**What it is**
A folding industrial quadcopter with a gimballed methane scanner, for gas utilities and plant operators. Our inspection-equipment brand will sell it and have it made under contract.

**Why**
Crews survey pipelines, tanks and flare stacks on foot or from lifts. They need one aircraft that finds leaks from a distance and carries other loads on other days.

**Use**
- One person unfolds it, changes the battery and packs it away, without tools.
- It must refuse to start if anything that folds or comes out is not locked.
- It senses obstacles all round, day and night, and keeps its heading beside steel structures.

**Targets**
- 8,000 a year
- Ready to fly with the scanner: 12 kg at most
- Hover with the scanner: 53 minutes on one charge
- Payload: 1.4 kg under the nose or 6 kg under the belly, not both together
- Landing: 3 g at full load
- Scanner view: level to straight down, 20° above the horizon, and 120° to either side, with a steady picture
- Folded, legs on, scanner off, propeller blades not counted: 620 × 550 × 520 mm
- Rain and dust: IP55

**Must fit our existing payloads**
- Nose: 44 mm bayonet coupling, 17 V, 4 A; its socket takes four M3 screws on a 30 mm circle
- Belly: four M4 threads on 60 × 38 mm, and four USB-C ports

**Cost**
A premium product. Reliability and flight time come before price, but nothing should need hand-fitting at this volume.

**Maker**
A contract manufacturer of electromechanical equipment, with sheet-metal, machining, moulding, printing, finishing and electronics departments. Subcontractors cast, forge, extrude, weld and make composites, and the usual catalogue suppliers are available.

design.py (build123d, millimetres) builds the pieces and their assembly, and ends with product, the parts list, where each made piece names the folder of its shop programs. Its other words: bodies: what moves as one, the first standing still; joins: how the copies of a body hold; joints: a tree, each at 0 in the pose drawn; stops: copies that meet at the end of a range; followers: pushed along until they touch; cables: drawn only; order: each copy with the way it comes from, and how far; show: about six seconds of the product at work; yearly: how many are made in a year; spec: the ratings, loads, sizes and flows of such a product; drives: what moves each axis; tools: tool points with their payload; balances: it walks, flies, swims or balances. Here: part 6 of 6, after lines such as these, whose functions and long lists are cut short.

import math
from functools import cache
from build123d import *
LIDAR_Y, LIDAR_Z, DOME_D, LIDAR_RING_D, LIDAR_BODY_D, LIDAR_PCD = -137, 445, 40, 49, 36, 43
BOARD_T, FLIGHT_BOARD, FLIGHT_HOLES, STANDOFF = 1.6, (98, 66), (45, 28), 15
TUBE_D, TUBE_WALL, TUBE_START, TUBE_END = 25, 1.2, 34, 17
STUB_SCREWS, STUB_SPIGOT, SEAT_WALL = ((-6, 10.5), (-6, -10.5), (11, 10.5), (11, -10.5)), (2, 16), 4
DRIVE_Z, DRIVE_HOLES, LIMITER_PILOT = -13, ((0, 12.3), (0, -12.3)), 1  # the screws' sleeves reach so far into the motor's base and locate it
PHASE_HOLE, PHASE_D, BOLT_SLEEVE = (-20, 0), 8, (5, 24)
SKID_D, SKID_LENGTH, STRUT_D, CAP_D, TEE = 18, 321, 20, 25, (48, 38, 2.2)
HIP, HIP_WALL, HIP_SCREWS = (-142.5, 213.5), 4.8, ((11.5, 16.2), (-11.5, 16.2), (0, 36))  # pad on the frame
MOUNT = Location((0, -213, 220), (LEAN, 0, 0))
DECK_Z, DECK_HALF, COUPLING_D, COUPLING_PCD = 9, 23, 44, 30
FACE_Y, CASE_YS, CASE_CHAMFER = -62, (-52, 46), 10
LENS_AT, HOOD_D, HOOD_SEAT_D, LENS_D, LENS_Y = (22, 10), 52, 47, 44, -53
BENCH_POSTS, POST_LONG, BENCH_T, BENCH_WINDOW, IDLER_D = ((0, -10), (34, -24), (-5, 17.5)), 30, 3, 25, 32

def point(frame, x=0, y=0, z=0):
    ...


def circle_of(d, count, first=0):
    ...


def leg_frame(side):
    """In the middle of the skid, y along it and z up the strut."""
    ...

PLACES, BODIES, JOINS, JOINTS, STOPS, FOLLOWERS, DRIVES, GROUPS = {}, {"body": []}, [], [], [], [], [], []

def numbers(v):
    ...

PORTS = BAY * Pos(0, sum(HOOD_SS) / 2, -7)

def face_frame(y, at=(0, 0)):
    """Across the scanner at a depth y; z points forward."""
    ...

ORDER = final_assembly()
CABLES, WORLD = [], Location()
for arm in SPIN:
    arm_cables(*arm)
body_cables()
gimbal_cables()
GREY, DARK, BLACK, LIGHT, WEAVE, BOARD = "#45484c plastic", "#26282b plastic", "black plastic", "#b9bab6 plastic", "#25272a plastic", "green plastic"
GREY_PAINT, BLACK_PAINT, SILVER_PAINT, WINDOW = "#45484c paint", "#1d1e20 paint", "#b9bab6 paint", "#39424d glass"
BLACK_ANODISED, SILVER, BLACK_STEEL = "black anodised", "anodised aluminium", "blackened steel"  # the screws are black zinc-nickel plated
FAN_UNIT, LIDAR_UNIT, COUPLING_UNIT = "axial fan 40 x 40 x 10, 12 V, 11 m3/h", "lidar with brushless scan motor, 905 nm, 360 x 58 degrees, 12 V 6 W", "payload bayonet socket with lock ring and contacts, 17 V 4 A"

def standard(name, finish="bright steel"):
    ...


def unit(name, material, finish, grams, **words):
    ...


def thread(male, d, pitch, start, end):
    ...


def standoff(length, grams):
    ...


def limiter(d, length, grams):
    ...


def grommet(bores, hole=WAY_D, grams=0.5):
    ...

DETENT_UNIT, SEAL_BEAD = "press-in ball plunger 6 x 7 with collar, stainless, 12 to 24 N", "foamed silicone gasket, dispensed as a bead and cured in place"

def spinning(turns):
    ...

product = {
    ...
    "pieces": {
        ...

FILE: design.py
        # The sensor lies under the ring in 14 mT, whose direction turns 24 degrees for each mm of the collar's travel; the earth's field is 0.01 mm of that.
        # An arm counts as locked from 1 mm short of its collar's tight place onward: moisture moves that place 0.4, and the collar then covers 7 of the lip's 8.
        "Lock switch": unit("potted two-axis Hall position sensor 3 x 8, 10 to 70 mT, analogue output, 3.3 V", "epoxy", BLACK, 0.2),
        "Cell": unit("lithium-ion pouch cell 7.7 x 92 x 190, 3.71 V, 20.25 Ah, 6 C", "lithium-ion cell", "aluminium", 320),
        "Busbar": unit("surface-mount busbar 16 x 8.7 x 2, nickel-plated", "copper", "nickel", 2.5),
        "End busbar": unit("surface-mount busbar 50 x 6.5 x 2, nickel-plated", "copper", "nickel", 5.8),
        "Pack vent": unit("self-adhesive venting membrane, 12 mm", "expanded PTFE", "white plastic", 0.03),
        "Scanner vent": unit("self-adhesive venting membrane, 7 mm", "expanded PTFE", BLACK, 0.01),
        "Battery plug": unit("keyed and flanged blade battery plug, 4 power and 2 signal blades, 120 A 60 V", "PA6 and copper", BLACK, 18),
        "Battery socket": unit("keyed blade battery socket, 4 power and 2 signal ways, shrouded, 120 A 60 V", "PA6 and copper", BLACK, 20),
        "Vision computer": unit("vision computer module 60 x 44, 12 V 15 W, 8 camera ports, 2 USB, Ethernet", "FR4 and aluminium", "aluminium", 42),
        "Radio": unit("video and control radio module 2.4 and 5.8 GHz, Ethernet and UART, 5 V 5 W", "FR4 and steel", "nickel", 9),
        "Satellite receiver": unit("two-antenna RTK receiver module, 5 V 1 W", "FR4 and steel", "nickel", 8),
        "Inertial module": unit("sealed inertial module with four ears, two six-axis sensors and a barometer, SPI, 3.3 V", "brass and FR4", "nickel", 35),
        "Gel mount": unit("gel damper 5 x 6 with self-adhesive ends, 0.16 N/mm", "polyurethane rubber gel", "grey rubber", 0.18),
        "Compass": unit("potted three-axis compass module, I2C, 3.3 V", "FR4 and epoxy", BLACK, 2),
        "Radio antenna": unit("dipole antenna 2.4 and 5.8 GHz, 10 x 40", "FR4 and ABS", BLACK, 4),
        "Satellite antenna": unit("helical GNSS antenna L1 L2, 28 x 33, 3.3 V", "polyimide and copper", "copper", 12),
        "Fan frame": unit(FAN_UNIT, "pbt, glass-filled", BLACK, 9.9),
        "Fan rotor": unit(FAN_UNIT, "pbt, glass-filled, on a steel ring magnet", DARK, 6.8),
        "Lidar base": unit(LIDAR_UNIT, "aluminium", BLACK_ANODISED, 70, threads=[thread(False, 2, 0.4, (*at, 0), (*at, 3.2)) for at in circle_of(LIDAR_PCD, 3, 90)]),
        "Lidar dome": unit(LIDAR_UNIT, "PC", "#1c5fae plastic", 4),
        "Lidar head": unit(LIDAR_UNIT, "aluminium", "aluminium", 10),
        "Camera": unit("sealed fisheye camera module, 12 mm barrel, 3.3 V 0.5 W", "glass and aluminium", "black glass", 5),
        "Radar": unit("potted millimetre-wave radar module 44 x 22, 5 V 2 W", "FR4 and aluminium", BLACK, 13),
        "Ranger": unit("sealed infrared ranger, 14 mm, 3.3 V 0.3 W", "PC", "black glass", 3),
        "Landing lamp": unit("sealed white LED lamp, 14 mm, 12 V 2 W", "PC and aluminium", "white plastic", 3),
        "Power button": unit("sealed push button with ring light, 14 mm, 0.1 A", "PA6", BLACK, 4),
        "Beacon": unit("sealed white LED beacon, 5 mm, 5 V 0.2 W", "epoxy", "white plastic", 0.4),
        "Pod lamp": unit("red and green LED module 16 x 6, 12 V 0.5 W", "aluminium and silicone", "white plastic", 1),
        "Payload hub": unit("four-port USB-C power and data hub module, 120 W", "FR4 and steel", "nickel", 16),
        "Coupling socket": unit(COUPLING_UNIT, "aluminium", BLACK_ANODISED, 38, threads=[thread(False, 3, 0.5, (*at, DECK_Z), (*at, DECK_Z - 7)) for at in circle_of(COUPLING_PCD, 4, 45)]),
        "Coupling ring": unit(COUPLING_UNIT, "aluminium", BLACK_ANODISED, 9),
        "Coupling plug": unit("payload bayonet plug with spring clip and contacts, 17 V 4 A", "aluminium", SILVER, 24),
        "Receiver lens": unit("plano-convex lens 44 mm, f 63, band-pass coated for 1653 nm", "glass", "#2f9a5a glass", 23),
        "Zoom window": unit("coated glass window 24 x 1.1", "glass", WINDOW, 1.2),
        "Wide window": unit("coated glass window 14 x 1.1", "glass", WINDOW, 0.4),
        "Rangefinder window": unit("infrared glass window 21 x 9 x 1.1", "glass", "black glass", 0.5),
        "Laser window": unit("coated glass window 30 x 11 x 0.9, for 520 and 1653 nm", "glass", WINDOW, 0.7),
        "Zoom camera": unit("USB camera module, 300 mm equivalent, 20 mm barrel, 3.3 V 0.6 W", "glass and aluminium", BLACK_ANODISED, 22),
        "Wide camera": unit("USB camera module, 35 mm equivalent, 12 mm barrel, 3.3 V 0.5 W", "glass and aluminium", BLACK_ANODISED, 8),
        "Rangefinder": unit("laser rangefinder module 905 nm, 800 m, 3.3 V 1 W", "glass and aluminium", BLACK_ANODISED, 11),
        "Methane laser": unit("tunable diode laser 1653 nm 20 mW with cooler, collimator, methane reference cell and monitor diode", "brass", "brass", 10),
        "Pointer": unit("pointer laser module 520 nm 5 mW, 3.3 V", "brass", "brass", 7),
        "Detector": unit("InGaAs photodiode 3 mm in TO-5", "steel and glass", "gold", 1),
        "Short standoff": standoff(STANDOFF, 3.34),
        "Long standoff": standoff(POST_LONG, 6.68),
        "Blade screw": standard("ISO4762 M4x20", BLACK_STEEL),
        "Lever screw": unit("shoulder screw 5 x 10, M4, 12.9", "alloy steel 12.9", BLACK_STEEL, 4, threads=[thread(True, 4, 0.7, (0, 0, -2), (0, 0, -8))]),
        "Lever insert": standard("INSERT M4x6", "brass"),
        "Lever detent body": unit(DETENT_UNIT, "stainless steel 303", "stainless steel", 0.6),
        "Lever detent ball": unit(DETENT_UNIT, "hardened steel", "hardened steel", 0.5),
        "Lever magnet": standard("MAGNET 3x2"),
        "Lever switch": unit("potted Hall switch 3 x 8, 20 mT, 3.3 V", "epoxy", BLACK, 0.2),
        "Blade pivot": unit("hardened and ground spacer sleeve 8 h6 x 4.2 x 14.3", "stainless steel 420, hardened", "ground steel", 4),
        "Blade bush": unit("plain bush 8 x 11 x 6.5", "sintered bronze", "bronze", 1.9),
        "Blade washer": unit("thrust washer 8.4 x 16 x 1", "PA6", BLACK, 0.17),
        "Blade spring": unit("wave spring washer 8.4 x 16 x 0.2, 1.2 high when free, 40 N at 0.8", "stainless steel 301", "stainless steel", 0.23, flexible=True),
        "Lever washer": standard("NYLON M5", BLACK),
        "Bolt sleeve": unit("aluminium round spacer M3 x 24, plain, outside 5", "aluminium", "aluminium", 0.75),
        "Lead sleeve": unit("silicone insulating sleeve 3 x 2.4, 7 long", "silicone rubber", "white rubber", 0.02),
        "Axis sleeve": unit("silicone insulating sleeve 6.1 x 5.4, 5 long", "silicone rubber", "white rubber", 0.03),
        "Harness grommet": grommet("2 x 3.4, 1.6 and 2 x 1.2", grams=0.8),
        "Way grommet": grommet("3"),
        "Hub grommet": grommet("3"),
        "Data grommet": grommet("2"),
        "Twin grommet": grommet("2 x 2"),
        "Floor grommet": grommet("6 x 1.2"),
        "Back grommet": unit("split sealing grommet, U-shaped, for an edge notch of 11 mm, bores 3 x 1.2", "rubber EPDM", "black rubber", 0.6),
        "Front stub grommet": grommet("2 x 3.4, 1.6 and 2 x 1.2"),
        "Rear stub grommet": grommet("2 x 3.4, 1.6 and 1.2"),
        "Front knuckle grommet": grommet("2 x 3.4, 1.6 and 2 x 1.2", round(TUBE_D - 2 * TUBE_WALL, 1), 2.8),
        "Rear knuckle grommet": grommet("2 x 3.4, 1.6 and 1.2", round(TUBE_D - 2 * TUBE_WALL, 1), 2.8),
        "Phase grommet": grommet("3 x 1.6", PHASE_D, 0.13),
        "Axis grommet": grommet("1.5 and 0.8", 6, 0.15),
        "Lead seal": unit("silicone tube 3 x 1, 7 long", "silicone rubber", "white rubber", 0.05),
        "Pod seal": unit(SEAL_BEAD, "silicone foam", "black rubber", 0.15),
        "Lid seal": unit("silicone sealant, dispensed as a fillet and cured in place", "silicone rubber", "grey rubber", 0.06),
        "Box vent": unit("self-adhesive venting membrane, 5.5 mm", "expanded PTFE", BLACK, 0.01),
        "Cell bed": unit("elastic polyurethane adhesive, dispensed as a bead 20 x 1.5 and cured in place", "polyurethane rubber", "grey rubber", 3.9),
        "Camera coupler": unit("five-way in-line coupler for camera and USB leads, keyed and latching, with its tail", "PA6 and copper", BLACK, 4),
        "Fan spacer": unit("nylon round spacer 5 x 3.2 x 6", "PA6", BLACK, 0.08),
        "Fan screw": standard("TAPPING 2.9x22", BLACK_STEEL),
        "Grille membrane": unit("self-adhesive venting membrane, 66 x 13", "expanded PTFE", BLACK, 0.2),
        "Top seal": unit(SEAL_BEAD, "silicone foam", "black rubber", 0.6),
        "Nose seal": unit(SEAL_BEAD, "silicone foam", "black rubber", 0.4),
        "Motor limiter": limiter(3, 4.5 + LIMITER_PILOT, 0.54),
        "Root limiter": limiter(4, SEAT_WALL, 0.47),
        "Hip limiter": limiter(4, HIP_WALL, 0.56),
        "Pod nut": standard("ISO4032 M3", BLACK_STEEL),
        "Short cover screw": standard("TAPPING 2.9x9.5", BLACK_STEEL),
        "Cover screw": standard("TAPPING 2.9x13", BLACK_STEEL),
        "Long cover screw": standard("TAPPING 2.9x16", BLACK_STEEL),
        "Hip washer": standard("ISO7089 M4", "zinc steel"),
        "Drop pin": unit("anti-drop pin for gimbal dampers, 2.6 x 33", "PA6", BLACK, 0.25),
        "Drop pin cap": unit("push-on retaining cap 2.6 x 9", "PA6", BLACK, 0.1),
        "Hip screw": standard("ISO7380 M4x10", BLACK_STEEL),
        "Root screw": standard("ISO7380 M4x16", BLACK_STEEL),
        "Weight screw": standard("ISO7380 M4x10", BLACK_STEEL),
        "Pod bolt": standard("ISO7380 M3x35", BLACK_STEEL),
        "Coupling screw": standard("ISO7380 M3x8", BLACK_STEEL),
        "Motor screw": standard("ISO4762 M3x10", BLACK_STEEL),
        "Hub screw": standard("ISO4762 M4x14", BLACK_STEEL),
        "Plug screw": standard("ISO4762 M2x16", BLACK_STEEL),
        "Standoff screw": standard("ISO7045 M3x6", BLACK_STEEL),
        "Board screw": standard("ISO7045 M2x6", BLACK_STEEL),
        "Motor flange screw": standard("ISO7045 M2x8", BLACK_STEEL),
        "Bezel screw": standard("ISO7045 M2x12", BLACK_STEEL),
    },
    "bodies": BODIES,
    # Tubes, tees and yoke halves are bonded or screwed in jigs that set their angles. The frame halves, the arms' stubs, the scanner's bezel and the box lid close on a film of flange sealant
    # Each bell is balanced with its magnets, and the blades are paired within 0.05 g
    "joins": JOINS,
    "joints": JOINTS,
    "stops": STOPS,
    "followers": FOLLOWERS,
    "drives": DRIVES,
    "tools": [{"on": "Scanner bezel-1", "at": numbers(face_frame(FACE_Y, LENS_AT).position), "payload_kg": 0},  # it only looks
              {"on": "Coupling socket-1", "at": numbers(MOUNT.position), "payload_kg": 1.4},
              {"on": "Belly plate-1", "at": numbers(PORTS.position), "payload_kg": 6}],
    "balances": True,
    # Rails. 48 V, 110 A peak: thirteen cells, through the battery board's switches, its three 50 A fuses and the keyed blade plug to the power board.
    # The pack's controller closes and opens those switches for the power button, and opens them on the radio's stop command, which cuts every drive.
    # Before it closes them, it charges the aircraft's capacitors through resistors.
    # The rotors start only when the four collars' sensors and the battery lever's switch read locked.
    # 12 V 5 A and 17 V 4 A: step-down converters on the power board, each behind a 3 A fuse and on a plug of its own kind. 5 V 4 A and two rails of 3.3 V 2 A: on the flight board.
    # One of these feeds only the flight controller, its bus drivers and the inertial module, from a store behind a diode that lasts 25 ms; every other lead that leaves the board has a fuse.
    # 9.6 V 2 A and 3.3 V 2 A: step-down converters on the gimbal board and on the scanner board, from 17 V.
    # Rotors: a drive board in each pod, 48 V 26 A peak by a red and a black 2.5 mm2 wire, commands by a CAN bus that only they share, three phase leads; it also lights the pod's lamp.
    # Those two wires end in a male and a female 4 mm bullet, which pass the hinge's holes one after the other and can't be swapped. The split grommets then close round the leads.
    # From its stub's grommet to beyond the cross beam, each arm's harness is wrapped in fleece tape against chafing, and over the hinge and through the knuckle it has a braided sleeve; it is drawn bare
    # Pan and roll motors and their angle sensors: the gimbal board, 1 A a phase. Tilt motor and sensor, lasers, rangefinder and two cameras: the scanner board.
    # The gimbal's leads are threaded through its shafts with bare crimp contacts, which then click into their housings.
    # Flight board: lidar with its scan motor, fan and landing lamp (12 V); six radars, on a second CAN bus with the payload, beacons, radio and satellite receiver (5 V);
    # inertial module, compass, lock sensors, lever switch, rangers and button (3.3 V).
    # Vision computer (12 V): seven cameras, each on its own coax; the scanner's video from the coupling and the payload hub's data, by USB; all video to the radio, by Ethernet.
    # These nine plug into the two couplers on the duct's flanks, which a hand reaches while the top cover is off.
    # Radio: the front antennas. Satellite receiver: the rear antennas. Payload hub: 48 V through a 4 A fuse.
    # But for the rotors' supply and phase wires, each cable is a coax or a bundle of cores with its own return, drawn as one
    # Each arm's harness has its slack for the fold in the tube. The gimbal's leads have a loose turn in each hollow shaft; they are drawn taut
    "cables": CABLES,
    "order": ORDER,
    "show": [{"move": spinning(2), "seconds": 1, "light": True},
             {"move": spinning(5) | {"pan": -70, "tilt": -45, "roll": 12}, "seconds": 1.2, "steady": True},
             {"move": spinning(10) | {"pan": 70, "tilt": -45, "roll": -12}, "seconds": 1.8, "steady": True},
             {"move": spinning(13) | {"pan": 0, "tilt": -90, "roll": 0}, "seconds": 1, "steady": True},
             {"move": spinning(16) | {"tilt": 0}, "seconds": 1, "steady": True}],
    "spec": {"grams": 10840,  # 9740 for aircraft and battery, and an estimate of 1100 for gimbal and scanner
             "volts": 48, "watts": 1100, "run_hours": 0.88,
             "ip": 55,  # cooling air keeps to the intake chamber and the duct; seals, membranes and grommets close the electronics' room
             "loads": [*({"on": f"Motor base-{k}", "newtons": 77, "way": [0, 0, 1]} for k in (1, 2)),  # full thrust on a front and a rear arm
                       {"on": "Tee-1", "newtons": 230, "way": [0, 0, 1]},  # a landing at 3 g and 15.8 kg
                       {"on": "Skid-1", "newtons": 230, "way": [0, 0, 1], "at": numbers(point(leg_frame(1), y=SKID_LENGTH / 2))}]},  # the same on a skid's heel
}
